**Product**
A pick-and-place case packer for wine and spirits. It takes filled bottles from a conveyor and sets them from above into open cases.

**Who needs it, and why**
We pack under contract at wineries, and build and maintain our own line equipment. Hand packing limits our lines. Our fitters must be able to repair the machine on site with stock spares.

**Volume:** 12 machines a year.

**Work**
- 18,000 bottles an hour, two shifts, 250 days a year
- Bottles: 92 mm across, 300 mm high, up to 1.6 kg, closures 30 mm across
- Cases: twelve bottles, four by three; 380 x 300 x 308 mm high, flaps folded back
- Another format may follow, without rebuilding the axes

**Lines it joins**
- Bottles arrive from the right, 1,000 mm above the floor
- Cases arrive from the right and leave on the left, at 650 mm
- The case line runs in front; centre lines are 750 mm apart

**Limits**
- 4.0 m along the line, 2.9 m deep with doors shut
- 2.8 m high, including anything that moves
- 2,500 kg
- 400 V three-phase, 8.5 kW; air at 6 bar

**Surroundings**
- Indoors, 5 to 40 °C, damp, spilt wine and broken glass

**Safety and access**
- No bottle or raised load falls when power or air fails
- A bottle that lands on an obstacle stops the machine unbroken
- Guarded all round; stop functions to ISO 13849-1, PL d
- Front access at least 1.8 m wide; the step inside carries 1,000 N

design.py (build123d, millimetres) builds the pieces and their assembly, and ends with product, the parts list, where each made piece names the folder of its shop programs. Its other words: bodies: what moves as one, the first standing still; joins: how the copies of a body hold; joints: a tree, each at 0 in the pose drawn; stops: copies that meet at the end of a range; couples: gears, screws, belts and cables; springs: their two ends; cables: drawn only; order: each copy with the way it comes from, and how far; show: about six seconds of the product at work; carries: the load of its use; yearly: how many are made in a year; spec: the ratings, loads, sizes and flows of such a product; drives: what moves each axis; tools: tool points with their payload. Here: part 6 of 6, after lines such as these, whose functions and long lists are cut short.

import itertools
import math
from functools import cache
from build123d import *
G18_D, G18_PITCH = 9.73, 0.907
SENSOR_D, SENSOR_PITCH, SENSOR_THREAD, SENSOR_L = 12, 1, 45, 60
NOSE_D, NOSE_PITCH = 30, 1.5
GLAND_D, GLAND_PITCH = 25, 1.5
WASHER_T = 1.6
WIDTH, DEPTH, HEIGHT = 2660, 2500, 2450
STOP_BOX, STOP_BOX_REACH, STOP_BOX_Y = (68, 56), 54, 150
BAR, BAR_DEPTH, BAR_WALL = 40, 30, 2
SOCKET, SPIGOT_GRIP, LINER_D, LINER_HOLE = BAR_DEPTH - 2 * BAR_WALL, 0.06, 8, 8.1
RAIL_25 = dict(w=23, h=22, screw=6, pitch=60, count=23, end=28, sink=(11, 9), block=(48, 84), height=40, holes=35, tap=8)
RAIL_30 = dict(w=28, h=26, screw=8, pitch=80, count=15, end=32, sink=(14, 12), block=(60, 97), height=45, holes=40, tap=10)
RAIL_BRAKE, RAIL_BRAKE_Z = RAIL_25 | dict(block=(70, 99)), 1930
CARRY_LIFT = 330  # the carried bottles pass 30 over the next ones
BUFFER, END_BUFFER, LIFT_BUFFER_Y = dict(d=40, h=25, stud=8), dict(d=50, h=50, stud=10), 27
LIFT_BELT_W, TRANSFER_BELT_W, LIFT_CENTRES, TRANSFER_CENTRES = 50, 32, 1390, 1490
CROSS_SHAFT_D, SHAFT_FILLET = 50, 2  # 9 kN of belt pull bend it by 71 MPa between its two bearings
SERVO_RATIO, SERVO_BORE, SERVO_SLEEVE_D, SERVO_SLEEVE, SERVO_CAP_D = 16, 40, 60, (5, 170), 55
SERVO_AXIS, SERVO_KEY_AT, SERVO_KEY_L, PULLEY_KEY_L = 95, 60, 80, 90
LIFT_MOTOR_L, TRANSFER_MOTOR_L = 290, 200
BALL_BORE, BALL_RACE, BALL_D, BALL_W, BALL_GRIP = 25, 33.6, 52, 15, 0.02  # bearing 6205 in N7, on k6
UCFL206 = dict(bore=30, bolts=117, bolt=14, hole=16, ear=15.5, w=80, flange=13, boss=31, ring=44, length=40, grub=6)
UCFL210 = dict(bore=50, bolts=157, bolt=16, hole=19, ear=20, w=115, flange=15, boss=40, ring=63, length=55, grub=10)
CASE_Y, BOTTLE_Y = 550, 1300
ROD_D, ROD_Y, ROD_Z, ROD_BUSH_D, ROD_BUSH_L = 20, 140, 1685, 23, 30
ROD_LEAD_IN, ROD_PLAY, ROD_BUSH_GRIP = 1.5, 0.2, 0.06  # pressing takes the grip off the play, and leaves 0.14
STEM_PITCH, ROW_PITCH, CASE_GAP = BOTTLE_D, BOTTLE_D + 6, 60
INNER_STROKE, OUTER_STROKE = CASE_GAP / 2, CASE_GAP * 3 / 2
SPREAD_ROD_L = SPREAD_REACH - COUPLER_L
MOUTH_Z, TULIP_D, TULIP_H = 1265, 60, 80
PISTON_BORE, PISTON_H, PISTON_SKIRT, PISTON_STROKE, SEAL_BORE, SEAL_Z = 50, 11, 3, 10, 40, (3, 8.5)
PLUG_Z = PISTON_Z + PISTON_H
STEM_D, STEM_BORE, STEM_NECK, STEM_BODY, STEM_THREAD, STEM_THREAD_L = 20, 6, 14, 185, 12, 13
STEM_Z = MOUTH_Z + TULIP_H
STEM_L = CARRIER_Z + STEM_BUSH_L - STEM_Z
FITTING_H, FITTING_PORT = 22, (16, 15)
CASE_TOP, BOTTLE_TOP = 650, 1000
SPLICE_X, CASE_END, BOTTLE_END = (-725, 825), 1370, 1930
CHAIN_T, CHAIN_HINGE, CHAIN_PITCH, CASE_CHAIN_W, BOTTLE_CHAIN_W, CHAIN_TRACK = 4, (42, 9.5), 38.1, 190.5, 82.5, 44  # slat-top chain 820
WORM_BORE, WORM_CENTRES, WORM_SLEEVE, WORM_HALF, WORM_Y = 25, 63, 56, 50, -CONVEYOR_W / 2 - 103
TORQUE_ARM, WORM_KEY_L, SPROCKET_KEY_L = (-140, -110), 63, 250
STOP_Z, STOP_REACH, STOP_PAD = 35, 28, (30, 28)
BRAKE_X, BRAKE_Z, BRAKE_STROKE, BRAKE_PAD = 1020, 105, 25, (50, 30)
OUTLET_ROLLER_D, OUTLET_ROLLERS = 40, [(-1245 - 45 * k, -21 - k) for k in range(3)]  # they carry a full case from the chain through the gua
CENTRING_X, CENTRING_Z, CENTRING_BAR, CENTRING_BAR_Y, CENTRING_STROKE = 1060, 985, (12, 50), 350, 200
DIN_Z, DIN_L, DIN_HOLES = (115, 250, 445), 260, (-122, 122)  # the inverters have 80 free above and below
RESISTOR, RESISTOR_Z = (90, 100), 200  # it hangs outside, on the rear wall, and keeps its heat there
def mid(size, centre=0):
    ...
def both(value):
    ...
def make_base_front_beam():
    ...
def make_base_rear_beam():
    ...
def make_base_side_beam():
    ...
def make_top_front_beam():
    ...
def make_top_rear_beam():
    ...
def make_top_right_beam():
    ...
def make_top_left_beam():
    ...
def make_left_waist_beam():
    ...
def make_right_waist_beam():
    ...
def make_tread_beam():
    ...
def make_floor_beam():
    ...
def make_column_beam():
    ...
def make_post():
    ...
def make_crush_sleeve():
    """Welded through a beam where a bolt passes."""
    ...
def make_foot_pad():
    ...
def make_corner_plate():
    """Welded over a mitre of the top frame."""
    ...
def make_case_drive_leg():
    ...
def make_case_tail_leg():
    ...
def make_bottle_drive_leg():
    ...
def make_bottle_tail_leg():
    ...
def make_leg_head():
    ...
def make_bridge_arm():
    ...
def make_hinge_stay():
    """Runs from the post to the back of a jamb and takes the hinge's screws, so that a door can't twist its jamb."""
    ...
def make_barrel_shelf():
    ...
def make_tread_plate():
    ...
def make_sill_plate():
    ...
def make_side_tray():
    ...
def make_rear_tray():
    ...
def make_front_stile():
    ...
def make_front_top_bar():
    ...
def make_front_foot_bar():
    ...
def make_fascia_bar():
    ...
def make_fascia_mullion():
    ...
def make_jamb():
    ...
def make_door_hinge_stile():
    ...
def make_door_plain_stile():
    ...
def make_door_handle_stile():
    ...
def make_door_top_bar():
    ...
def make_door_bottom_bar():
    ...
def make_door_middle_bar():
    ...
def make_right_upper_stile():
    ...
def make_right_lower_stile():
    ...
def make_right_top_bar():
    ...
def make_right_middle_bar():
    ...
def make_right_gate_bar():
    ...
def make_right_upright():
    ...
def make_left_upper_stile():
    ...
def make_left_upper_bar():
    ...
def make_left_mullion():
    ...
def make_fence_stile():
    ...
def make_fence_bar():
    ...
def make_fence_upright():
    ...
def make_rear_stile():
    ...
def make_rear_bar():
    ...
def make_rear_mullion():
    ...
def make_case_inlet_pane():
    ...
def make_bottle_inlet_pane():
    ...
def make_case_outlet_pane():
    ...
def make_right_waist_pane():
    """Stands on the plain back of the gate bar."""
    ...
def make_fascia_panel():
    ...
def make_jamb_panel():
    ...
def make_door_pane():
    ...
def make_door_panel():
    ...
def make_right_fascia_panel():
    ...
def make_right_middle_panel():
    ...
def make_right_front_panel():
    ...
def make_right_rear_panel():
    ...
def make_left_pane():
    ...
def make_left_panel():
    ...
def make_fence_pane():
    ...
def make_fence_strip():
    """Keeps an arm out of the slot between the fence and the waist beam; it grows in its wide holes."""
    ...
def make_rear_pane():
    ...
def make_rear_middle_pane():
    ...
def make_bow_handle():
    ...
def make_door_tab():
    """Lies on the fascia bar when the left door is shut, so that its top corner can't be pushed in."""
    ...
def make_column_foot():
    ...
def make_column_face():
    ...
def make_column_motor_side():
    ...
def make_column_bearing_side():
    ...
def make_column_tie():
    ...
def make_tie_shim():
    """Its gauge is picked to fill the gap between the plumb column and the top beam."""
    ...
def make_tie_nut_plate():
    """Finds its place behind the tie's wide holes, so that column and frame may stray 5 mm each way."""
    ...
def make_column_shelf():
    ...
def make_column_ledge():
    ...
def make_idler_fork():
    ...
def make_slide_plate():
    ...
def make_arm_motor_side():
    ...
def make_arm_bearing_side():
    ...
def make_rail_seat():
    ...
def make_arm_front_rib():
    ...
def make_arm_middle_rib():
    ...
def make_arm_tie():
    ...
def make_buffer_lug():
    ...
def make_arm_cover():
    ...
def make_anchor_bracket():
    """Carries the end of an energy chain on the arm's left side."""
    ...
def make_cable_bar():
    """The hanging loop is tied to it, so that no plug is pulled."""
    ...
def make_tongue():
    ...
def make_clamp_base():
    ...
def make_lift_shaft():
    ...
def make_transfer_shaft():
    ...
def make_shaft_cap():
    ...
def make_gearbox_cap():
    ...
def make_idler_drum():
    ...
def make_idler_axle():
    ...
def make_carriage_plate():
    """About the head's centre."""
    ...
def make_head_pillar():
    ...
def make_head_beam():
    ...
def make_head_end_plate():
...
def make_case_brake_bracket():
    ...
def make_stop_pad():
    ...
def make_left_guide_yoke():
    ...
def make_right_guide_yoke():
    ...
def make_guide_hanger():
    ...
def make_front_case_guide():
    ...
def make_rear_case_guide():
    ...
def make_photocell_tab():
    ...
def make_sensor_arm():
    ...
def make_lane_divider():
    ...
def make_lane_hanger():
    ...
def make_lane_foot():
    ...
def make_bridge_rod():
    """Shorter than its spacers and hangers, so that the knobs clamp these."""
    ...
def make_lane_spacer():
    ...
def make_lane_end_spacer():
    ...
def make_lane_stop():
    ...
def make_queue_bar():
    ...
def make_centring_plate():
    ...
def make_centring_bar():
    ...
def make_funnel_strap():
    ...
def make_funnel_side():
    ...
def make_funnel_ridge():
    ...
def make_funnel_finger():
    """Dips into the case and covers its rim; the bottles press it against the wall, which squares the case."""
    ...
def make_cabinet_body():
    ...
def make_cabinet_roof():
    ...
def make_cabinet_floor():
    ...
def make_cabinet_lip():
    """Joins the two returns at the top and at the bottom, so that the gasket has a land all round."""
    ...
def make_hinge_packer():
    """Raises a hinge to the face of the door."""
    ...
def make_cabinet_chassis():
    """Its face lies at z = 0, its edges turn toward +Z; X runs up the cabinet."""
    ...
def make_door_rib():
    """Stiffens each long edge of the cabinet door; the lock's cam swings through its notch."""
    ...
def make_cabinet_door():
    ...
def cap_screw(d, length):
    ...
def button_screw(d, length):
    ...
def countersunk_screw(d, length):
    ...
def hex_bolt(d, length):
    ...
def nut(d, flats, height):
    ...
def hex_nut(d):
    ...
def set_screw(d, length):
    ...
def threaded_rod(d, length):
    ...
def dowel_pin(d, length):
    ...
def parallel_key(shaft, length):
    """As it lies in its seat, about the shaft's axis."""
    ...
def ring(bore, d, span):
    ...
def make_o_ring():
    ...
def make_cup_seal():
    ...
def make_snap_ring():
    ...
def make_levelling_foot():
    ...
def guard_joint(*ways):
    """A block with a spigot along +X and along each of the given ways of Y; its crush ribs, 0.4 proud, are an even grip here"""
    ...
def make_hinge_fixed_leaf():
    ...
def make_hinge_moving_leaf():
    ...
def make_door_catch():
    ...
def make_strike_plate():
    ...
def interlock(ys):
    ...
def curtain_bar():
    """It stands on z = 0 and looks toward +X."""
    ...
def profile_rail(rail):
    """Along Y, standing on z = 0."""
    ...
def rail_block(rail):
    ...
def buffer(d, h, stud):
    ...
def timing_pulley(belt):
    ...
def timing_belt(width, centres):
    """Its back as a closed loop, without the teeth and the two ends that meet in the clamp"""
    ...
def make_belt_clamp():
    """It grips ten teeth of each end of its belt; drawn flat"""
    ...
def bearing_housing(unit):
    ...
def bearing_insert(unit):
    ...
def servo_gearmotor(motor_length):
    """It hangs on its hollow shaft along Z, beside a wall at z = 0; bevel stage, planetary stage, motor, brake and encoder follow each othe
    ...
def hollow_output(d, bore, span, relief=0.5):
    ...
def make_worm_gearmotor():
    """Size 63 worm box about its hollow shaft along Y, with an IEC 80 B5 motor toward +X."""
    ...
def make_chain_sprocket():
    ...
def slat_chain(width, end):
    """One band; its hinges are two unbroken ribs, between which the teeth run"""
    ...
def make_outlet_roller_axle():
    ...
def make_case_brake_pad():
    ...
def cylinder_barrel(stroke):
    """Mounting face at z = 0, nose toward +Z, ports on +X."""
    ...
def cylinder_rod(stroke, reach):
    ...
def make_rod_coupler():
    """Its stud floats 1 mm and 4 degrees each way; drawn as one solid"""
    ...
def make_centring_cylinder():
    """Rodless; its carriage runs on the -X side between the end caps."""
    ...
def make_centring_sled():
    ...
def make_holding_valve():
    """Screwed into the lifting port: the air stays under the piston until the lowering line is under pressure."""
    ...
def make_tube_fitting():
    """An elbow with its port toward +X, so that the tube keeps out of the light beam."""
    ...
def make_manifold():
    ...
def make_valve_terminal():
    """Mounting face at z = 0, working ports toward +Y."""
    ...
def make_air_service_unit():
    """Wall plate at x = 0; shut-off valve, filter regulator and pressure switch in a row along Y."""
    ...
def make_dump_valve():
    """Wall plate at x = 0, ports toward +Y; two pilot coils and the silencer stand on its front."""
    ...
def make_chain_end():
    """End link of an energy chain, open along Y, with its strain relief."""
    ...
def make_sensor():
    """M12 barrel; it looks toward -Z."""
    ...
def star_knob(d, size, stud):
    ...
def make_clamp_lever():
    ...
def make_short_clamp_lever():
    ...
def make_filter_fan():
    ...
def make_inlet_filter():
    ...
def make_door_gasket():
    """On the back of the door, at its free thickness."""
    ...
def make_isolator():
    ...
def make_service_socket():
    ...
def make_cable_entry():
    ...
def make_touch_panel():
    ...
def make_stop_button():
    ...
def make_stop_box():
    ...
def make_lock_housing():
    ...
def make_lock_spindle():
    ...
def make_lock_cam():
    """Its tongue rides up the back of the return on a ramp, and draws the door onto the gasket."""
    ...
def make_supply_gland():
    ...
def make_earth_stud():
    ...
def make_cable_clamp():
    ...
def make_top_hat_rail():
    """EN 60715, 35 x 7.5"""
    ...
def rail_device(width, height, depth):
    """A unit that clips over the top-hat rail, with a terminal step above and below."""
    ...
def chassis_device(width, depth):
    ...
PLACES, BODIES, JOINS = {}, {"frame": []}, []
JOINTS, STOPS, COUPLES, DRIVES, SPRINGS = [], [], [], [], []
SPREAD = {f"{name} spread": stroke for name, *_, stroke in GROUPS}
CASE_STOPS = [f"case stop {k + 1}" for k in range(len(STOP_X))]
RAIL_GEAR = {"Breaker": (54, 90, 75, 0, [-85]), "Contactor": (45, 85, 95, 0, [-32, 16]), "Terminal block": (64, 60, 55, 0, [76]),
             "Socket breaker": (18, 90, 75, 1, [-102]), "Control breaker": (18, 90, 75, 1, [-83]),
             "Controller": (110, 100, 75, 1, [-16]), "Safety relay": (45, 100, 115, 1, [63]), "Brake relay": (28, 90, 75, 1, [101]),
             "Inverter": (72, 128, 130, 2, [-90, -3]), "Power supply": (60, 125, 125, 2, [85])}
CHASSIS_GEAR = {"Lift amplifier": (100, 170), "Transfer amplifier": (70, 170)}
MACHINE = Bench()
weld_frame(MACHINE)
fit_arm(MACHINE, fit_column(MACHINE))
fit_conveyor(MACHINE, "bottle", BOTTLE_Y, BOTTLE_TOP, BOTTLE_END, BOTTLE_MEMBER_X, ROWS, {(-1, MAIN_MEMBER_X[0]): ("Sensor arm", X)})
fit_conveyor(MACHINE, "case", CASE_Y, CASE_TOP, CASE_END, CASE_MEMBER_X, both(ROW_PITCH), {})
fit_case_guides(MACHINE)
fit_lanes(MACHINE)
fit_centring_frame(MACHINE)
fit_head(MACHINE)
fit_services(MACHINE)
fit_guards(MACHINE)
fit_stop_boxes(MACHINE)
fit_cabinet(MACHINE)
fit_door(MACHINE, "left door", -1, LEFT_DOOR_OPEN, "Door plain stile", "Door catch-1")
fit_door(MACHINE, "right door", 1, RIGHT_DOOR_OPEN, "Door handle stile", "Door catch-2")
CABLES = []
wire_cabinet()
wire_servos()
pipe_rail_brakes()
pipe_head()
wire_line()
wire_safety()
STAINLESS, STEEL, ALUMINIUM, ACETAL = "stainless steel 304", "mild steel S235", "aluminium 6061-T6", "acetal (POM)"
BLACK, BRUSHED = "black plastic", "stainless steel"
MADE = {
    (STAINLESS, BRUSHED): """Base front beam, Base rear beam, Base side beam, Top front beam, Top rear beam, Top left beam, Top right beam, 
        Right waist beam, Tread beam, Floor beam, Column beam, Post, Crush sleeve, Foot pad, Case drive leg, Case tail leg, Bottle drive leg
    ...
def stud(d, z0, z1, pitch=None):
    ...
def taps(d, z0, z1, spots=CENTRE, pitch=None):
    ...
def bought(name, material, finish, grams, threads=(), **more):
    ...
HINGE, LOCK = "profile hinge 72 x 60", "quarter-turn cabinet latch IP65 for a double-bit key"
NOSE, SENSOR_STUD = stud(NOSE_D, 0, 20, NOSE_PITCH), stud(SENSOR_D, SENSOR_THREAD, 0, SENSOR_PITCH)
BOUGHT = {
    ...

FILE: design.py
    "Tube fitting": bought("push-in swivel elbow G1/8 for 6 mm tube", "brass C360", "chrome", 22, stud(G18_D, 0, -7, G18_PITCH)),
    "Manifold": bought("air distributor with push-in ports, 1 x 8 mm and 12 x 6 mm", ALUMINIUM, "aluminium", 330),
    "Valve terminal": bought("valve terminal 24 V 15 W with bus node, 32 inputs and fourteen regulated 3/2 valves in two zones, one behind a check valve",
                             ALUMINIUM, "#7f8c8a paint", 1900),
    "Air service unit": bought("air service unit G1/2: lockable shut-off, filter regulator and pressure switch", "PA6-GF30", "#2c3f86 plastic", 1600),
    "Dump valve": bought("safety soft-start and exhaust valve G1/2, two monitored channels, 24 V 4 W", ALUMINIUM, "#7f8c8a paint", 1100),
    "Chain end": bought("end bracket of an energy chain, 76 x 27 inside", "PA6-GF30", BLACK, 70),
    "Sensor": bought("diffuse photocell M12 x 1, 24 V 0.5 W, with plug", "brass C360", "chrome", 25, SENSOR_STUD),
    "Beam sender": bought("through-beam photocell M12 x 1, 24 V 0.5 W, with plug: sender", "brass C360", "chrome", 25, SENSOR_STUD),
    "Beam receiver": bought("through-beam photocell M12 x 1, 24 V 0.5 W, with plug: receiver", "brass C360", "chrome", 25, SENSOR_STUD),
    "Short star knob": bought("star knob 52 with stud M8 x 12", "PA6-GF30", BLACK, 40, stud(8, 0, -12)),
    "Long star knob": bought("star knob 52 with stud M8 x 25", "PA6-GF30", BLACK, 46, stud(8, 0, -25)),
    "Small star knob": bought("star knob 40 with stud M6 x 14", "PA6-GF30", BLACK, 22, stud(6, 0, -14)),
    "Clamp lever": bought("clamping lever 95 with stud M10 x 50", "zinc", "black paint", 190, stud(10, 0, -50)),
    "Short clamp lever": bought("clamping lever 65 with stud M8 x 12", "zinc", "black paint", 95, stud(8, 0, -12)),
    "Filter fan": bought("filter fan IP54, 24 V 5 W, 60 m3/h", "ABS V0", "#b4b6b2 plastic", 500),
    "Inlet filter": bought("louvred grille IP54 with filter mat, for a 125 cut-out", "ABS V0", "#b4b6b2 plastic", 180),
    "Door gasket": bought("self-adhesive EPDM sponge seal 12 x 6, 2.6 m", "foam", "black rubber", 28),
    "Isolator": bought("lockable main switch 400 V 32 A, three poles", "PC V0", "white plastic", 350),
    "Service socket": bought("service socket 230 V 16 A with lid", "PC V0", "#7b808c plastic", 220),
    "Cable entry": bought("cable entry frame with sixteen grommets and strain relief", "PA6", BLACK, 140),
    "Supply gland": bought("cable gland M25 x 1.5", "PA6", BLACK, 25, stud(GLAND_D, 0, -8, GLAND_PITCH)),
    "Touch panel": bought("touch panel 12 inch, 24 V 20 W", "ABS V0", "dark grey plastic", 2600),
    "Stop button": bought("emergency stop button 22 mm, 24 V, two opening contacts", "PA6", "red plastic", 70, stud(22, 0, -45, 1.5)),
    "Stop box": bought("enclosure IP65 for one 22 mm button, with captive nut and glands", "PC V0", "yellow plastic", 130,
                       taps(22, STOP_BOX[1], 8, [(STOP_BOX_REACH, 0)], 1.5)),
    "Panel nut": bought("panel nut M22 x 1.5", "zinc", "zinc steel", 9, taps(22, 0, 5, pitch=1.5)),
    "Lock housing": bought(LOCK, "zinc", "chrome", 30, stud(22, 0, -12, 1.5)),
    "Lock spindle": bought(LOCK, "zinc", "black paint", 14, taps(6, -12.2, 0)),
    "Lock cam": bought("cam 45 for a quarter-turn latch", STEEL, "zinc steel", 25),
    "Earth stud": bought("weld-on earth stud M6 with serrated lock washer, ring lugs and nut", STAINLESS, BRUSHED, 20),
    "Cable clamp": bought("self-adhesive cable clamp 26 x 26", "PA6", BLACK, 3),
    "Top hat rail": bought(f"top-hat rail EN 60715 35 x 7.5 x {DIN_L}", STEEL, "zinc steel", 90),
    "Breaker": bought("circuit breaker 400 V 25 A, three poles", "PA6 V0", "light grey plastic", 380),
    "Socket breaker": bought("residual-current circuit breaker 230 V 10 A 30 mA", "PA6 V0", "light grey plastic", 130),
    "Control breaker": bought("circuit breaker 230 V 6 A, one pole", "PA6 V0", "light grey plastic", 120),
    "Contactor": bought("contactor 400 V 25 A, coil 24 V 6 W", "PA6 V0", "dark grey plastic", 520),
    "Terminal block": bought("terminal blocks 400 V 41 A with earth terminals", "PA6 V0", "grey plastic", 180),
    "Controller": bought("PLC 24 V 12 W with motion control, fieldbus and 24 inputs and outputs", "PC-ABS V0", "dark grey plastic", 600),

    "Safety relay": bought("configurable safety relay 24 V 8 W, 20 inputs, 4 safe outputs with delay", "PC V0", "yellow plastic", 240),
    "Brake relay": bought("relay module 24 V, two contacts of 6 A", "PA6 V0", "green plastic", 90),
    "Inverter": bought("frequency inverter 400 V 0.75 kW with safe torque off", "PC-ABS V0", "dark grey plastic", 1100),
    "Power supply": bought("power supply 230 V to 24 V 10 A, short-circuit proof", ALUMINIUM, "aluminium", 900),
    "Lift amplifier": bought("servo drive 400 V, 13 A, 30 A peak, with safe torque off", ALUMINIUM, "dark grey paint", 4300),
    "Transfer amplifier": bought("servo drive 400 V, 5 A, 15 A peak, with safe torque off", ALUMINIUM, "dark grey paint", 2700),
    "Braking resistor": bought("braking resistor 33 ohm 500 W in a perforated cage, with thermal cut-out", ALUMINIUM, "aluminium", 1500),
}

FASTENERS = {"Cap screw": "ISO4762", "Button screw": "ISO7380", "Countersunk screw": "ISO10642", "Hex bolt": "ISO4017",
             "Set screw": "ISO4026", "Threaded rod": "ROD", "Nut": "ISO4032", "Washer": "ISO7089", "Dowel pin": "ISO2338"}

PIECES = {name.strip(): {"folder": name.strip().lower().replace(" ", "_"), "material": material, "finish": finish}
          for (material, finish), names in MADE.items() for name in names.split(",")}
PIECES["Stem"]["threads"] = stud(STEM_THREAD, -3, -STEM_THREAD_L)
PIECES["Tulip plug"]["threads"] = taps(STEM_THREAD, TULIP_H - PLUG_Z, 0)
PIECES["Funnel finger"]["flexible"] = True
PIECES |= BOUGHT
PIECES |= {name: {"bought": f"{FASTENERS[name.rpartition(' ')[0]]} {name.split()[-1]}", "finish": BRUSHED} for name in PLACES if name not in PIECES}


def copies(name, piece):
    return [place * piece for place in PLACES[name]]


if __name__ == "__main__":
    assembly = Compound(children=[
        *copies("Base front beam", make_base_front_beam()),  # Base front beam
        *copies("Base side beam", make_base_side_beam()),  # Base side beam
        *copies("Base rear beam", make_base_rear_beam()),  # Base rear beam
        *copies("Tread beam", make_tread_beam()),  # Tread beam
        *copies("Floor beam", make_floor_beam()),  # Floor beam
        *copies("Column beam", make_column_beam()),  # Column beam
        *copies("Post", make_post()),  # Post
        *copies("Hinge stay", make_hinge_stay()),  # Hinge stay
        *copies("Left waist beam", make_left_waist_beam()),  # Left waist beam
        *copies("Right waist beam", make_right_waist_beam()),  # Right waist beam
        *copies("Top front beam", make_top_front_beam()),  # Top front beam
        *copies("Top rear beam", make_top_rear_beam()),  # Top rear beam
        *copies("Top left beam", make_top_left_beam()),  # Top left beam
        *copies("Earth stud", make_earth_stud()),  # Earth stud
        *copies("Top right beam", make_top_right_beam()),  # Top right beam
        *copies("Corner plate", make_corner_plate()),  # Corner plate
        *copies("Crush sleeve", make_crush_sleeve()),  # Crush sleeve
        *copies("Foot pad", make_foot_pad()),  # Foot pad
        *copies("Case drive leg", make_case_drive_leg()),  # Case drive leg
        *copies("Leg head", make_leg_head()),  # Leg head
        *copies("Bottle drive leg", make_bottle_drive_leg()),  # Bottle drive leg
        *copies("Bridge arm", make_bridge_arm()),  # Bridge arm
        *copies("Barrel shelf", make_barrel_shelf()),  # Barrel shelf
        *copies("Case tail leg", make_case_tail_leg()),  # Case tail leg
        *copies("Bottle tail leg", make_bottle_tail_leg()),  # Bottle tail leg
        *copies("Levelling foot", make_levelling_foot()),  # Levelling foot
        *copies("Foot nut", nut(24, 36, 12)),  # Foot nut
        *copies("Column face", make_column_face()),  # Column face
        *copies("Column ledge", make_column_ledge()),  # Column ledge
        *copies("Column shelf", make_column_shelf()),  # Column shelf
        *copies("Idler fork", make_idler_fork()),  # Idler fork
        *copies("Column bearing side", make_column_bearing_side()),  # Column bearing side
        *copies("Column motor side", make_column_motor_side()),  # Column motor side
        *copies("Column tie", make_column_tie()),  # Column tie
        *copies("Column foot", make_column_foot()),  # Column foot
        *copies("Cap screw M12x130", cap_screw(12, 130)),  # Cap screw M12x130
        *copies("Nut M12", hex_nut(12)),  # Nut M12
        *copies("Tie shim", make_tie_shim()),  # Tie shim
        *copies("Tie nut plate", make_tie_nut_plate()),  # Tie nut plate
        *copies("Dowel pin 6x16", dowel_pin(6, 16)),  # Dowel pin 6x16
        *copies("Lift rail", profile_rail(RAIL_25)),  # Lift rail
        *copies("Cap screw M6x25", cap_screw(6, 25)),  # Cap screw M6x25
        *copies("Sensor", make_sensor()),  # Sensor
        *copies("Sensor nut", nut(SENSOR_D, 17, 4)),  # Sensor nut
        *copies("End buffer", buffer(**END_BUFFER)),  # End buffer
        *copies("Idler axle", make_idler_axle()),  # Idler axle
        *copies("Bearing inner ring", ring(BALL_BORE, BALL_RACE, (0, BALL_W))),  # Bearing inner ring
        *copies("Bearing outer ring", ring(BALL_RACE + 0.4, BALL_D, (0, BALL_W))),  # Bearing outer ring
        *copies("Idler drum", make_idler_drum()),  # Idler drum
        *copies("Nut M10", hex_nut(10)),  # Nut M10
        *copies("Hex bolt M10x120", hex_bolt(10, 120)),  # Hex bolt M10x120
        *copies("Flange bearing 50", bearing_housing(UCFL210)),  # Flange bearing 50
        *copies("Bearing insert 50", bearing_insert(UCFL210)),  # Bearing insert 50
        *copies("Hex bolt M16x45", hex_bolt(16, 45)),  # Hex bolt M16x45
        *copies("Nut M16", hex_nut(16)),  # Nut M16
        *copies("Lift shaft", make_lift_shaft()),  # Lift shaft
        *copies("Pulley key", parallel_key(CROSS_SHAFT_D, PULLEY_KEY_L)),  # Pulley key
        *copies("Lift pulley", timing_pulley(LIFT_BELT_W)),  # Lift pulley
        *copies("Set screw M6x12", set_screw(6, 12)),  # Set screw M6x12
        *copies("Servo key", parallel_key(SERVO_BORE, SERVO_KEY_L)),  # Servo key
        *copies("Set screw M10x8", set_screw(10, 8)),  # Set screw M10x8
        *copies("Lift gearmotor", servo_gearmotor(LIFT_MOTOR_L)),  # Lift gearmotor
        *copies("Lift gearmotor output", hollow_output(SERVO_SLEEVE_D, SERVO_BORE, SERVO_SLEEVE, SHAFT_FILLET + 0.2)),  # Lift gearmotor output
        *copies("Cap screw M12x55", cap_screw(12, 55)),  # Cap screw M12x55
        *copies("Gearbox cap", make_gearbox_cap()),  # Gearbox cap
        *copies("Cap screw M10x25", cap_screw(10, 25)),  # Cap screw M10x25
        *copies("Lift block", rail_block(RAIL_25)),  # Lift block
        *copies("Rail brake", rail_block(RAIL_BRAKE)),  # Rail brake
        *copies("Slide plate", make_slide_plate()),  # Slide plate
        *copies("Rail seat", make_rail_seat()),  # Rail seat
        *copies("Arm tie", make_arm_tie()),  # Arm tie
        *copies("Arm front rib", make_arm_front_rib()),  # Arm front rib
        *copies("Arm middle rib", make_arm_middle_rib()),  # Arm middle rib
        *copies("Arm motor side", make_arm_motor_side()),  # Arm motor side
        *copies("Arm bearing side", make_arm_bearing_side()),  # Arm bearing side
        *copies("Cable bar", make_cable_bar()),  # Cable bar
        *copies("Buffer lug", make_buffer_lug()),  # Buffer lug
        *copies("Cap screw M6x22", cap_screw(6, 22)),  # Cap screw M6x22
        *copies("Button screw M6x12", button_screw(6, 12)),  # Button screw M6x12
        *copies("Tongue", make_tongue()),  # Tongue
        *copies("Clamp base", make_clamp_base()),  # Clamp base
        *copies("Cap screw M12x120", cap_screw(12, 120)),  # Cap screw M12x120
        *copies("Lift belt", timing_belt(LIFT_BELT_W, LIFT_CENTRES)),  # Lift belt
        *copies("Belt clamp", make_belt_clamp()),  # Belt clamp
        *copies("Cap screw M8x30", cap_screw(8, 30)),  # Cap screw M8x30
        *copies("Buffer", buffer(**BUFFER)),  # Buffer
        *copies("Transfer rail", profile_rail(RAIL_30)),  # Transfer rail
        *copies("Cap screw M8x25", cap_screw(8, 25)),  # Cap screw M8x25
        *copies("Transfer shaft", make_transfer_shaft()),  # Transfer shaft
        *copies("Transfer pulley", timing_pulley(TRANSFER_BELT_W)),  # Transfer pulley
        *copies("Transfer gearmotor", servo_gearmotor(TRANSFER_MOTOR_L)),  # Transfer gearmotor
        *copies("Transfer gearmotor output", hollow_output(SERVO_SLEEVE_D, SERVO_BORE, SERVO_SLEEVE, SHAFT_FILLET + 0.2)),  # Transfer gearmotor output
        *copies("Transfer block", rail_block(RAIL_30)),  # Transfer block
        *copies("Carriage plate", make_carriage_plate()),  # Carriage plate
        *copies("Transfer belt", timing_belt(TRANSFER_BELT_W, TRANSFER_CENTRES)),  # Transfer belt
        *copies("Valve terminal", make_valve_terminal()),  # Valve terminal
        *copies("Cap screw M6x40", cap_screw(6, 40)),  # Cap screw M6x40
        *copies("Chain end", make_chain_end()),  # Chain end
        *copies("Cap screw M6x16", cap_screw(6, 16)),  # Cap screw M6x16
        *copies("Anchor bracket", make_anchor_bracket()),  # Anchor bracket
        *copies("Cap screw M6x12", cap_screw(6, 12)),  # Cap screw M6x12
        *copies("Nut M6", hex_nut(6)),  # Nut M6
        *copies("Tail plate", make_tail_plate()),  # Tail plate
        *copies("Drive plate", make_drive_plate()),  # Drive plate
        *copies("Bottle rear side", make_bottle_rear_side()),  # Bottle rear side
        *copies("Splice plate", make_splice_plate()),  # Splice plate
        *copies("Main rear side", make_main_rear_side()),  # Main rear side
        *copies("Hex bolt M8x12", hex_bolt(8, 12)),  # Hex bolt M8x12
        *copies("Hex bolt M8x20", hex_bolt(8, 20)),  # Hex bolt M8x20
        *copies("Cross member", make_cross_member()),  # Cross member
        *copies("Anchor member", make_anchor_member()),  # Anchor member
        *copies("Roller rod", make_roller_rod()),  # Roller rod
        *copies("Snub sleeve", make_snub_sleeve()),  # Snub sleeve
        *copies("Return sleeve", make_return_sleeve()),  # Return sleeve
        *copies("Flange bearing 30", bearing_housing(UCFL206)),  # Flange bearing 30
        *copies("Bearing insert 30", bearing_insert(UCFL206)),  # Bearing insert 30
        *copies("Hex bolt M14x30", hex_bolt(14, 30)),  # Hex bolt M14x30
        *copies("Nut M14", hex_nut(14)),  # Nut M14
        *copies("Conveyor shaft", make_conveyor_shaft()),  # Conveyor shaft
        *copies("Sprocket key", parallel_key(UCFL206["bore"], SPROCKET_KEY_L)),  # Sprocket key
        *copies("Chain sprocket", make_chain_sprocket()),  # Chain sprocket
        *copies("Tail axle", make_tail_axle()),  # Tail axle
        *copies("Tail drum", make_tail_drum()),  # Tail drum
        *copies("Bottle front side", make_bottle_front_side()),  # Bottle front side
        *copies("Main front side", make_main_front_side()),  # Main front side
        *copies("Sensor arm", make_sensor_arm()),  # Sensor arm
        *copies("Hex bolt M8x30", hex_bolt(8, 30)),  # Hex bolt M8x30
        *copies("Set screw M6x8", set_screw(6, 8)),  # Set screw M6x8
        *copies("Bottle strip bearer", make_bottle_strip_bearer()),  # Bottle strip bearer
        *copies("Bottle wear strip", make_bottle_wear_strip()),  # Bottle wear strip
        *copies("Countersunk screw M6x50", countersunk_screw(6, 50)),  # Countersunk screw M6x50
        *copies("Bottle chain", slat_chain(BOTTLE_CHAIN_W, BOTTLE_END)),  # Bottle chain
        *copies("Worm key", parallel_key(WORM_BORE, WORM_KEY_L)),  # Worm key
        *copies("Torque rod", make_torque_rod()),  # Torque rod
        *copies("Stop collar", make_stop_collar()),  # Stop collar
        *copies("Shaft cap", make_shaft_cap()),  # Shaft cap
        *copies("Worm gearmotor", make_worm_gearmotor()),  # Worm gearmotor
        *copies("Worm gearmotor output", hollow_output(40, WORM_BORE, both(WORM_SLEEVE))),  # Worm gearmotor output
        *copies("Case rear side", make_case_rear_side()),  # Case rear side
        *copies("Case front side", make_case_front_side()),  # Case front side
        *copies("Case strip bearer", make_case_strip_bearer()),  # Case strip bearer
        *copies("Case wear strip", make_case_wear_strip()),  # Case wear strip
        *copies("Stop bracket", make_stop_bracket()),  # Stop bracket
        *copies("Nut M8", hex_nut(8)),  # Nut M8
        *copies("Stop cylinder", cylinder_barrel(OUTER_STROKE)),  # Stop cylinder
        *copies("Stop rod", cylinder_rod(OUTER_STROKE, STOP_REACH)),  # Stop rod
        *copies("Nose nut", nut(NOSE_D, 36, 7)),  # Nose nut
        *copies("Stop pad", make_stop_pad()),  # Stop pad
        *copies("Case brake bracket", make_case_brake_bracket()),  # Case brake bracket
        *copies("Case brake cylinder", cylinder_barrel(BRAKE_STROKE)),  # Case brake cylinder
        *copies("Case brake rod", cylinder_rod(BRAKE_STROKE, STOP_REACH)),  # Case brake rod
        *copies("Case brake pad", make_case_brake_pad()),  # Case brake pad
        *copies("Roller cheek", make_roller_cheek()),  # Roller cheek
        *copies("Outlet roller axle", make_outlet_roller_axle()),  # Outlet roller axle
        *copies("Outlet roller", ring(12.06, OUTLET_ROLLER_D, mid(OUTLET_ROLLER_L - 1))),  # Outlet roller
        *copies("Case chain", slat_chain(CASE_CHAIN_W, CASE_END)),  # Case chain
        *copies("Left guide yoke", make_left_guide_yoke()),  # Left guide yoke
        *copies("Guide hanger", make_guide_hanger()),  # Guide hanger
        *copies("Clamp lever", make_clamp_lever()),  # Clamp lever
        *copies("Right guide yoke", make_right_guide_yoke()),  # Right guide yoke
        *copies("Small star knob", star_knob(40, 6, 14)),  # Small star knob
        *copies("Front case guide", make_front_case_guide()),  # Front case guide
        *copies("Rear case guide", make_rear_case_guide()),  # Rear case guide
        *copies("Photocell tab", make_photocell_tab()),  # Photocell tab
        *copies("Short star knob", star_knob(52, 8, 12)),  # Short star knob
        *copies("Short clamp lever", make_short_clamp_lever()),  # Short clamp lever
        *copies("Bridge rod", make_bridge_rod()),  # Bridge rod
        *copies("Lane end spacer", make_lane_end_spacer()),  # Lane end spacer
        *copies("Lane divider", make_lane_divider()),  # Lane divider
        *copies("Lane hanger", make_lane_hanger()),  # Lane hanger
        *copies("Lane foot", make_lane_foot()),  # Lane foot
        *copies("Lane spacer", make_lane_spacer()),  # Lane spacer
        *copies("Lane stop", make_lane_stop()),  # Lane stop
        *copies("Threaded rod M8x320", threaded_rod(8, 320)),  # Threaded rod M8x320
        *copies("Long star knob", star_knob(52, 8, 25)),  # Long star knob
        *copies("Dead plate", make_dead_plate()),  # Dead plate
        *copies("Countersunk screw M4x12", countersunk_screw(4, 12)),  # Countersunk screw M4x12
        *copies("Queue bar", make_queue_bar()),  # Queue bar
        *copies("Cap screw M5x16", cap_screw(5, 16)),  # Cap screw M5x16
        *copies("Centring cylinder", make_centring_cylinder()),  # Centring cylinder
        *copies("Centring sled", make_centring_sled()),  # Centring sled
        *copies("Cap screw M6x20", cap_screw(6, 20)),  # Cap screw M6x20
        *copies("Holding valve", make_holding_valve()),  # Holding valve
        *copies("Funnel ridge", make_funnel_ridge()),  # Funnel ridge
        *copies("Funnel side", make_funnel_side()),  # Funnel side
        *copies("Funnel strap", make_funnel_strap()),  # Funnel strap
        *copies("Funnel finger", make_funnel_finger()),  # Funnel finger
        *copies("Centring bar", make_centring_bar()),  # Centring bar
        *copies("Cap screw M5x25", cap_screw(5, 25)),  # Cap screw M5x25
        *copies("Centring plate", make_centring_plate()),  # Centring plate
        *copies("Head centre plate", make_head_centre_plate()),  # Head centre plate
        *copies("Head beam", make_head_beam()),  # Head beam
        *copies("Head end plate", make_head_end_plate()),  # Head end plate
        *copies("Head cheek", make_head_cheek()),  # Head cheek
        *copies("Inner spread cylinder", cylinder_barrel(INNER_STROKE)),  # Inner spread cylinder
        *copies("Inner spread rod", cylinder_rod(INNER_STROKE, SPREAD_ROD_L)),  # Inner spread rod
        *copies("Rod coupler", make_rod_coupler()),  # Rod coupler
        *copies("Cylinder ear", make_cylinder_ear()),  # Cylinder ear
        *copies("Outer spread cylinder", cylinder_barrel(OUTER_STROKE)),  # Outer spread cylinder
        *copies("Outer spread rod", cylinder_rod(OUTER_STROKE, SPREAD_ROD_L)),  # Outer spread rod
        *copies("Cap screw M5x12", cap_screw(5, 12)),  # Cap screw M5x12
        *copies("Carrier", make_carrier()),  # Carrier
        *copies("Rod bush", ring(ROD_D + ROD_PLAY, ROD_BUSH_D + ROD_BUSH_GRIP, mid(ROD_BUSH_L))),  # Rod bush
        *copies("Stem bush", make_stem_bush()),  # Stem bush
        *copies("Group plate", make_group_plate()),  # Group plate
        *copies("Tulip sleeve", make_tulip_sleeve()),  # Tulip sleeve
        *copies("Tulip cuff", make_tulip_cuff()),  # Tulip cuff
        *copies("Tulip piston", make_tulip_piston()),  # Tulip piston
        *copies("Cup seal", make_cup_seal()),  # Cup seal
        *copies("Tulip plug", make_tulip_plug()),  # Tulip plug
        *copies("Plug O ring", make_o_ring()),  # Plug O ring
        *copies("Snap ring", make_snap_ring()),  # Snap ring
        *copies("Stem", make_stem()),  # Stem
        *copies("Stem spring", make_stem_spring()),  # Stem spring
        *copies("Tube fitting", make_tube_fitting()),  # Tube fitting
        *copies("Group lug", make_group_lug()),  # Group lug
        *copies("Manifold", make_manifold()),  # Manifold
        *copies("Cap screw M5x30", cap_screw(5, 30)),  # Cap screw M5x30
        *copies("Slide rod", make_slide_rod()),  # Slide rod
        *copies("Beam sender", make_sensor()),  # Beam sender
        *copies("Beam receiver", make_sensor()),  # Beam receiver
        *copies("Head pillar", make_head_pillar()),  # Head pillar
        *copies("Arm cover", make_arm_cover()),  # Arm cover
        *copies("Button screw M5x10", button_screw(5, 10)),  # Button screw M5x10
        *copies("Tread plate", make_tread_plate()),  # Tread plate
        *copies("Sill plate", make_sill_plate()),  # Sill plate
        *copies("Door catch", make_door_catch()),  # Door catch
        *copies("Button screw M6x20", button_screw(6, 20)),  # Button screw M6x20
        *copies("Side tray", make_side_tray()),  # Side tray
        *copies("Rear tray", make_rear_tray()),  # Rear tray
        *copies("Air service unit", make_air_service_unit()),  # Air service unit
        *copies("Dump valve", make_dump_valve()),  # Dump valve
        *copies("Front top bar", make_front_top_bar()),  # Front top bar
        *copies("Corner joint", guard_joint(1)),  # Corner joint
        *copies("Front stile", make_front_stile()),  # Front stile
        *copies("Fascia mullion", make_fascia_mullion()),  # Fascia mullion
        *copies("Cap screw M6x30", cap_screw(6, 30)),  # Cap screw M6x30
        *copies("Fascia panel", make_fascia_panel()),  # Fascia panel
        *copies("Fascia bar", make_fascia_bar()),  # Fascia bar
        *copies("Jamb", make_jamb()),  # Jamb
        *copies("Button screw M6x40", button_screw(6, 40)),  # Button screw M6x40
        *copies("Jamb panel", make_jamb_panel()),  # Jamb panel
        *copies("Front foot bar", make_front_foot_bar()),  # Front foot bar
        *copies("Door switch", interlock((-34, 14))),  # Door switch
        *copies("Profile sleeve", ring(6.3, LINER_D, (-BAR_DEPTH, 0))),  # Profile sleeve
        *copies("Right gate bar", make_right_gate_bar()),  # Right gate bar
        *copies("Right lower stile", make_right_lower_stile()),  # Right lower stile
        *copies("Right upright", make_right_upright()),  # Right upright
        *copies("Right front panel", make_right_front_panel()),  # Right front panel
        *copies("Case inlet pane", make_case_inlet_pane()),  # Case inlet pane
        *copies("Bottle inlet pane", make_bottle_inlet_pane()),  # Bottle inlet pane
        *copies("Right rear panel", make_right_rear_panel()),  # Right rear panel
        *copies("Tee joint", guard_joint(1, -1)),  # Tee joint
        *copies("Right upper stile", make_right_upper_stile()),  # Right upper stile
        *copies("Right waist pane", make_right_waist_pane()),  # Right waist pane
        *copies("Right middle bar", make_right_middle_bar()),  # Right middle bar
        *copies("Right middle panel", make_right_middle_panel()),  # Right middle panel
        *copies("Right fascia panel", make_right_fascia_panel()),  # Right fascia panel
        *copies("Right top bar", make_right_top_bar()),  # Right top bar
        *copies("Curtain receiver", curtain_bar()),  # Curtain receiver
        *copies("Curtain sender", curtain_bar()),  # Curtain sender
        *copies("Button screw M4x12", button_screw(4, 12)),  # Button screw M4x12
        *copies("Left upper bar", make_left_upper_bar()),  # Left upper bar
        *copies("Left upper stile", make_left_upper_stile()),  # Left upper stile
        *copies("Left mullion", make_left_mullion()),  # Left mullion
        *copies("Left pane", make_left_pane()),  # Left pane
        *copies("Left panel", make_left_panel()),  # Left panel
        *copies("Fence bar", make_fence_bar()),  # Fence bar
        *copies("Fence stile", make_fence_stile()),  # Fence stile
        *copies("Fence upright", make_fence_upright()),  # Fence upright
        *copies("Case outlet pane", make_case_outlet_pane()),  # Case outlet pane
        *copies("Fence pane", make_fence_pane()),  # Fence pane
        *copies("Fence strip", make_fence_strip()),  # Fence strip
        *copies("Washer M6", ring(6.4, 12, (0, WASHER_T))),  # Washer M6
        *copies("Rear bar", make_rear_bar()),  # Rear bar
        *copies("Rear stile", make_rear_stile()),  # Rear stile
        *copies("Rear mullion", make_rear_mullion()),  # Rear mullion
        *copies("Rear pane", make_rear_pane()),  # Rear pane
        *copies("Rear middle pane", make_rear_middle_pane()),  # Rear middle pane
        *copies("Stop box", make_stop_box()),  # Stop box
        *copies("Stop button", make_stop_button()),  # Stop button
        *copies("Cabinet body", make_cabinet_body()),  # Cabinet body
        *copies("Cabinet chassis", make_cabinet_chassis()),  # Cabinet chassis
        *copies("Weld nut", nut(5, 10, 4)),  # Weld nut
        *copies("Cabinet floor", make_cabinet_floor()),  # Cabinet floor
        *copies("Cabinet roof", make_cabinet_roof()),  # Cabinet roof
        *copies("Cabinet lip", make_cabinet_lip()),  # Cabinet lip
        *copies("Inlet filter", make_inlet_filter()),  # Inlet filter
        *copies("Button screw M4x20", button_screw(4, 20)),  # Button screw M4x20
        *copies("Nut M4", hex_nut(4)),  # Nut M4
        *copies("Top hat rail", make_top_hat_rail()),  # Top hat rail
        *copies("Breaker", rail_device(*RAIL_GEAR["Breaker"][:3])),  # Breaker
        *copies("Contactor", rail_device(*RAIL_GEAR["Contactor"][:3])),  # Contactor
        *copies("Terminal block", rail_device(*RAIL_GEAR["Terminal block"][:3])),  # Terminal block
        *copies("Socket breaker", rail_device(*RAIL_GEAR["Socket breaker"][:3])),  # Socket breaker
        *copies("Control breaker", rail_device(*RAIL_GEAR["Control breaker"][:3])),  # Control breaker
        *copies("Controller", rail_device(*RAIL_GEAR["Controller"][:3])),  # Controller
        *copies("Safety relay", rail_device(*RAIL_GEAR["Safety relay"][:3])),  # Safety relay
        *copies("Brake relay", rail_device(*RAIL_GEAR["Brake relay"][:3])),  # Brake relay
        *copies("Inverter", rail_device(*RAIL_GEAR["Inverter"][:3])),  # Inverter
        *copies("Power supply", rail_device(*RAIL_GEAR["Power supply"][:3])),  # Power supply
        *copies("Lift amplifier", chassis_device(*CHASSIS_GEAR["Lift amplifier"])),  # Lift amplifier
        *copies("Transfer amplifier", chassis_device(*CHASSIS_GEAR["Transfer amplifier"])),  # Transfer amplifier
        *copies("Filter fan", make_filter_fan()),  # Filter fan
        *copies("Button screw M4x16", button_screw(4, 16)),  # Button screw M4x16
        *copies("Isolator", make_isolator()),  # Isolator
        *copies("Service socket", make_service_socket()),  # Service socket
        *copies("Cable entry", make_cable_entry()),  # Cable entry
        *copies("Supply gland", make_supply_gland()),  # Supply gland
        *copies("Braking resistor", chassis_device(*RESISTOR)),  # Braking resistor
        *copies("Button screw M5x12", button_screw(5, 12)),  # Button screw M5x12
        *copies("Nut M5", hex_nut(5)),  # Nut M5
        *copies("Cabinet door", make_cabinet_door()),  # Cabinet door
        *copies("Door rib", make_door_rib()),  # Door rib
        *copies("Cable clamp", make_cable_clamp()),  # Cable clamp
        *copies("Door gasket", make_door_gasket()),  # Door gasket
        *copies("Touch panel", make_touch_panel()),  # Touch panel
        *copies("Lock housing", make_lock_housing()),  # Lock housing
        *copies("Lock spindle", make_lock_spindle()),  # Lock spindle
        *copies("Panel nut", nut(22, 27, 5)),  # Panel nut
        *copies("Hinge fixed leaf", make_hinge_fixed_leaf()),  # Hinge fixed leaf
        *copies("Hinge moving leaf", make_hinge_moving_leaf()),  # Hinge moving leaf
        *copies("Button screw M6x16", button_screw(6, 16)),  # Button screw M6x16
        *copies("Hinge packer", make_hinge_packer()),  # Hinge packer
        *copies("Button screw M6x25", button_screw(6, 25)),  # Button screw M6x25
        *copies("Lock cam", make_lock_cam()),  # Lock cam
        *copies("Door bottom bar", make_door_bottom_bar()),  # Door bottom bar
        *copies("Door hinge stile", make_door_hinge_stile()),  # Door hinge stile

        *copies("Door plain stile", make_door_plain_stile()),  # Door plain stile
        *copies("Door panel", make_door_panel()),  # Door panel
        *copies("Door middle bar", make_door_middle_bar()),  # Door middle bar
        *copies("Door pane", make_door_pane()),  # Door pane
        *copies("Door top bar", make_door_top_bar()),  # Door top bar
        *copies("Strike plate", make_strike_plate()),  # Strike plate
        *copies("Switch actuator", interlock((-16, 8))),  # Switch actuator
        *copies("Door tab", make_door_tab()),  # Door tab
        *copies("Button screw M6x45", button_screw(6, 45)),  # Button screw M6x45
        *copies("Door handle stile", make_door_handle_stile()),  # Door handle stile
        *copies("Bow handle", make_bow_handle()),  # Bow handle
    ])


def grip(value):
    return {joint["name"]: value for joint in JOINTS if joint["name"].startswith("grip")}


product = {
    "name": "Bottle case packer",
    "yearly": 12,
    "pieces": PIECES,
    "bodies": BODIES,
    "joins": JOINS,
    "joints": JOINTS,
    "stops": STOPS,
    "couples": COUPLES,
    "drives": DRIVES,
    "springs": SPRINGS,
    "tools": [{"on": "Head centre plate-1", "at": [0, BOTTLE_Y, MOUTH_Z], "payload_kg": 77}],
    # Supply rails
    #   400 V, three phases, 25 A: gland, isolator, breaker, two contactors in series, terminal blocks; the earth goes to studs on chassis, door and frame
    #   24 V, 10 A: power supply on its own 6 A breaker, ahead of the contactors; 230 V: service socket on a 10 A residual-current breaker
    #   Air, 6 bar: service unit, dump valve, valve terminal on the tail leg, 12 mm hose to the valve terminal on the carriage
    #   Air, 3 bar: four regulated valves there, open when dead and alone behind the check valve, so that the tulips keep their bottles through a stop
    # Loads and inputs
    #   Lift motor, 11 A, 22 A peak: lift amplifier with braking resistor; orange 4 x 2.5 mm2 lead over the trays and behind the column
    #   Transfer motor, 3.5 A, 9 A peak: transfer amplifier; orange lead over the trays and through the hanging loop
    #   Both brakes, 24 V 1 A: brake relay, through the amplifiers and a pair in each motor lead
    #   Both encoders: their amplifiers; green leads beside the motor leads
    #   Conveyor motors, 2 A each: one inverter each; black 4 x 1.5 mm2 leads down the front left post
    #   Both rail brakes: one valve of the leg's terminal; a 6 mm tube over the rear tray and through the loop
    #   Four slow-down switches: inputs of the controller; 5 mm leads over the trays
    #   Valve terminals: fieldbus from the controller, 24 V for the coils from the safety relay; 6.5 mm leads along the floor beam, and through loop and energy chain
    #   Three light beams over the stems, which stop the lift: inputs of the carriage's valve terminal; 5 mm leads
    #   Reed switches of the eleven cylinders: inputs of their valve terminal; 3 mm leads beside their tubes
    #   Three stop buttons in series, both door switches and three light curtains: safety relay; 5 mm leads under the top front beam and down the posts.
    #     It tells the controller, which brakes the axes; after 0.2 s it takes the torque off all four motors and drops contactors, brakes, valve coils and
    #     the dump valve. That vents the cylinders and shuts the rail brakes; the holding valves keep the centring frame where it is
    #   Touch panel: controller; filter fan: power supply
    "cables": CABLES,
    "order": MACHINE.steps,
    "show": [
        {"move": {"centring": CENTRING_STROKE, CASE_STOPS[0]: OUTER_STROKE, **grip(PISTON_STROKE)}, "seconds": 0.7},
        {"move": {"lift": CARRY_LIFT, "case chain": 180, "case brake": BRAKE_STROKE, **dict.fromkeys(CASE_STOPS, OUTER_STROKE)}, "seconds": 0.9},
        {"move": {"transfer": CASE_Y - BOTTLE_Y, "centring": 0, "bottle chain": 180, **SPREAD}, "seconds": 1.3},
        {"move": {"lift": CASE_TOP - BOTTLE_TOP + 5, "bottle chain": 360}, "seconds": 1.3},
        {"move": grip(0), "seconds": 0.3},
        {"move": {"lift": CARRY_LIFT, "centring": CENTRING_STROKE, **dict.fromkeys(CASE_STOPS, 0)}, "seconds": 1.3},
        {"move": {"transfer": 0, "case chain": 360, "case brake": 0, **dict.fromkeys(SPREAD, 0)}, "seconds": 1.3},
        {"move": {"lift": 0, "centring": 0}, "seconds": 0.8},
    ],
    "carries": [{"on": ["Tread plate-1"], "newtons": 1000}],
    "spec": {
        "grams": 2200000,
        "size": [None, None, HEIGHT],
        "volts": 400,
        "watts": 8500,
        "loads": [{"in": "Tulip sleeve-1", "bar": 5}],
        "flows": [{"of": "air", "bar": 3, "in": [STEM_PITCH / 2, BOTTLE_Y + FITTING_PORT[0] - 2, STEM_Z + STEM_L + FITTING_PORT[1]],
                   "out": [STEM_PITCH / 2, BOTTLE_Y, MOUTH_Z + PLUG_Z + 2], "bore": 4}],
    },
}
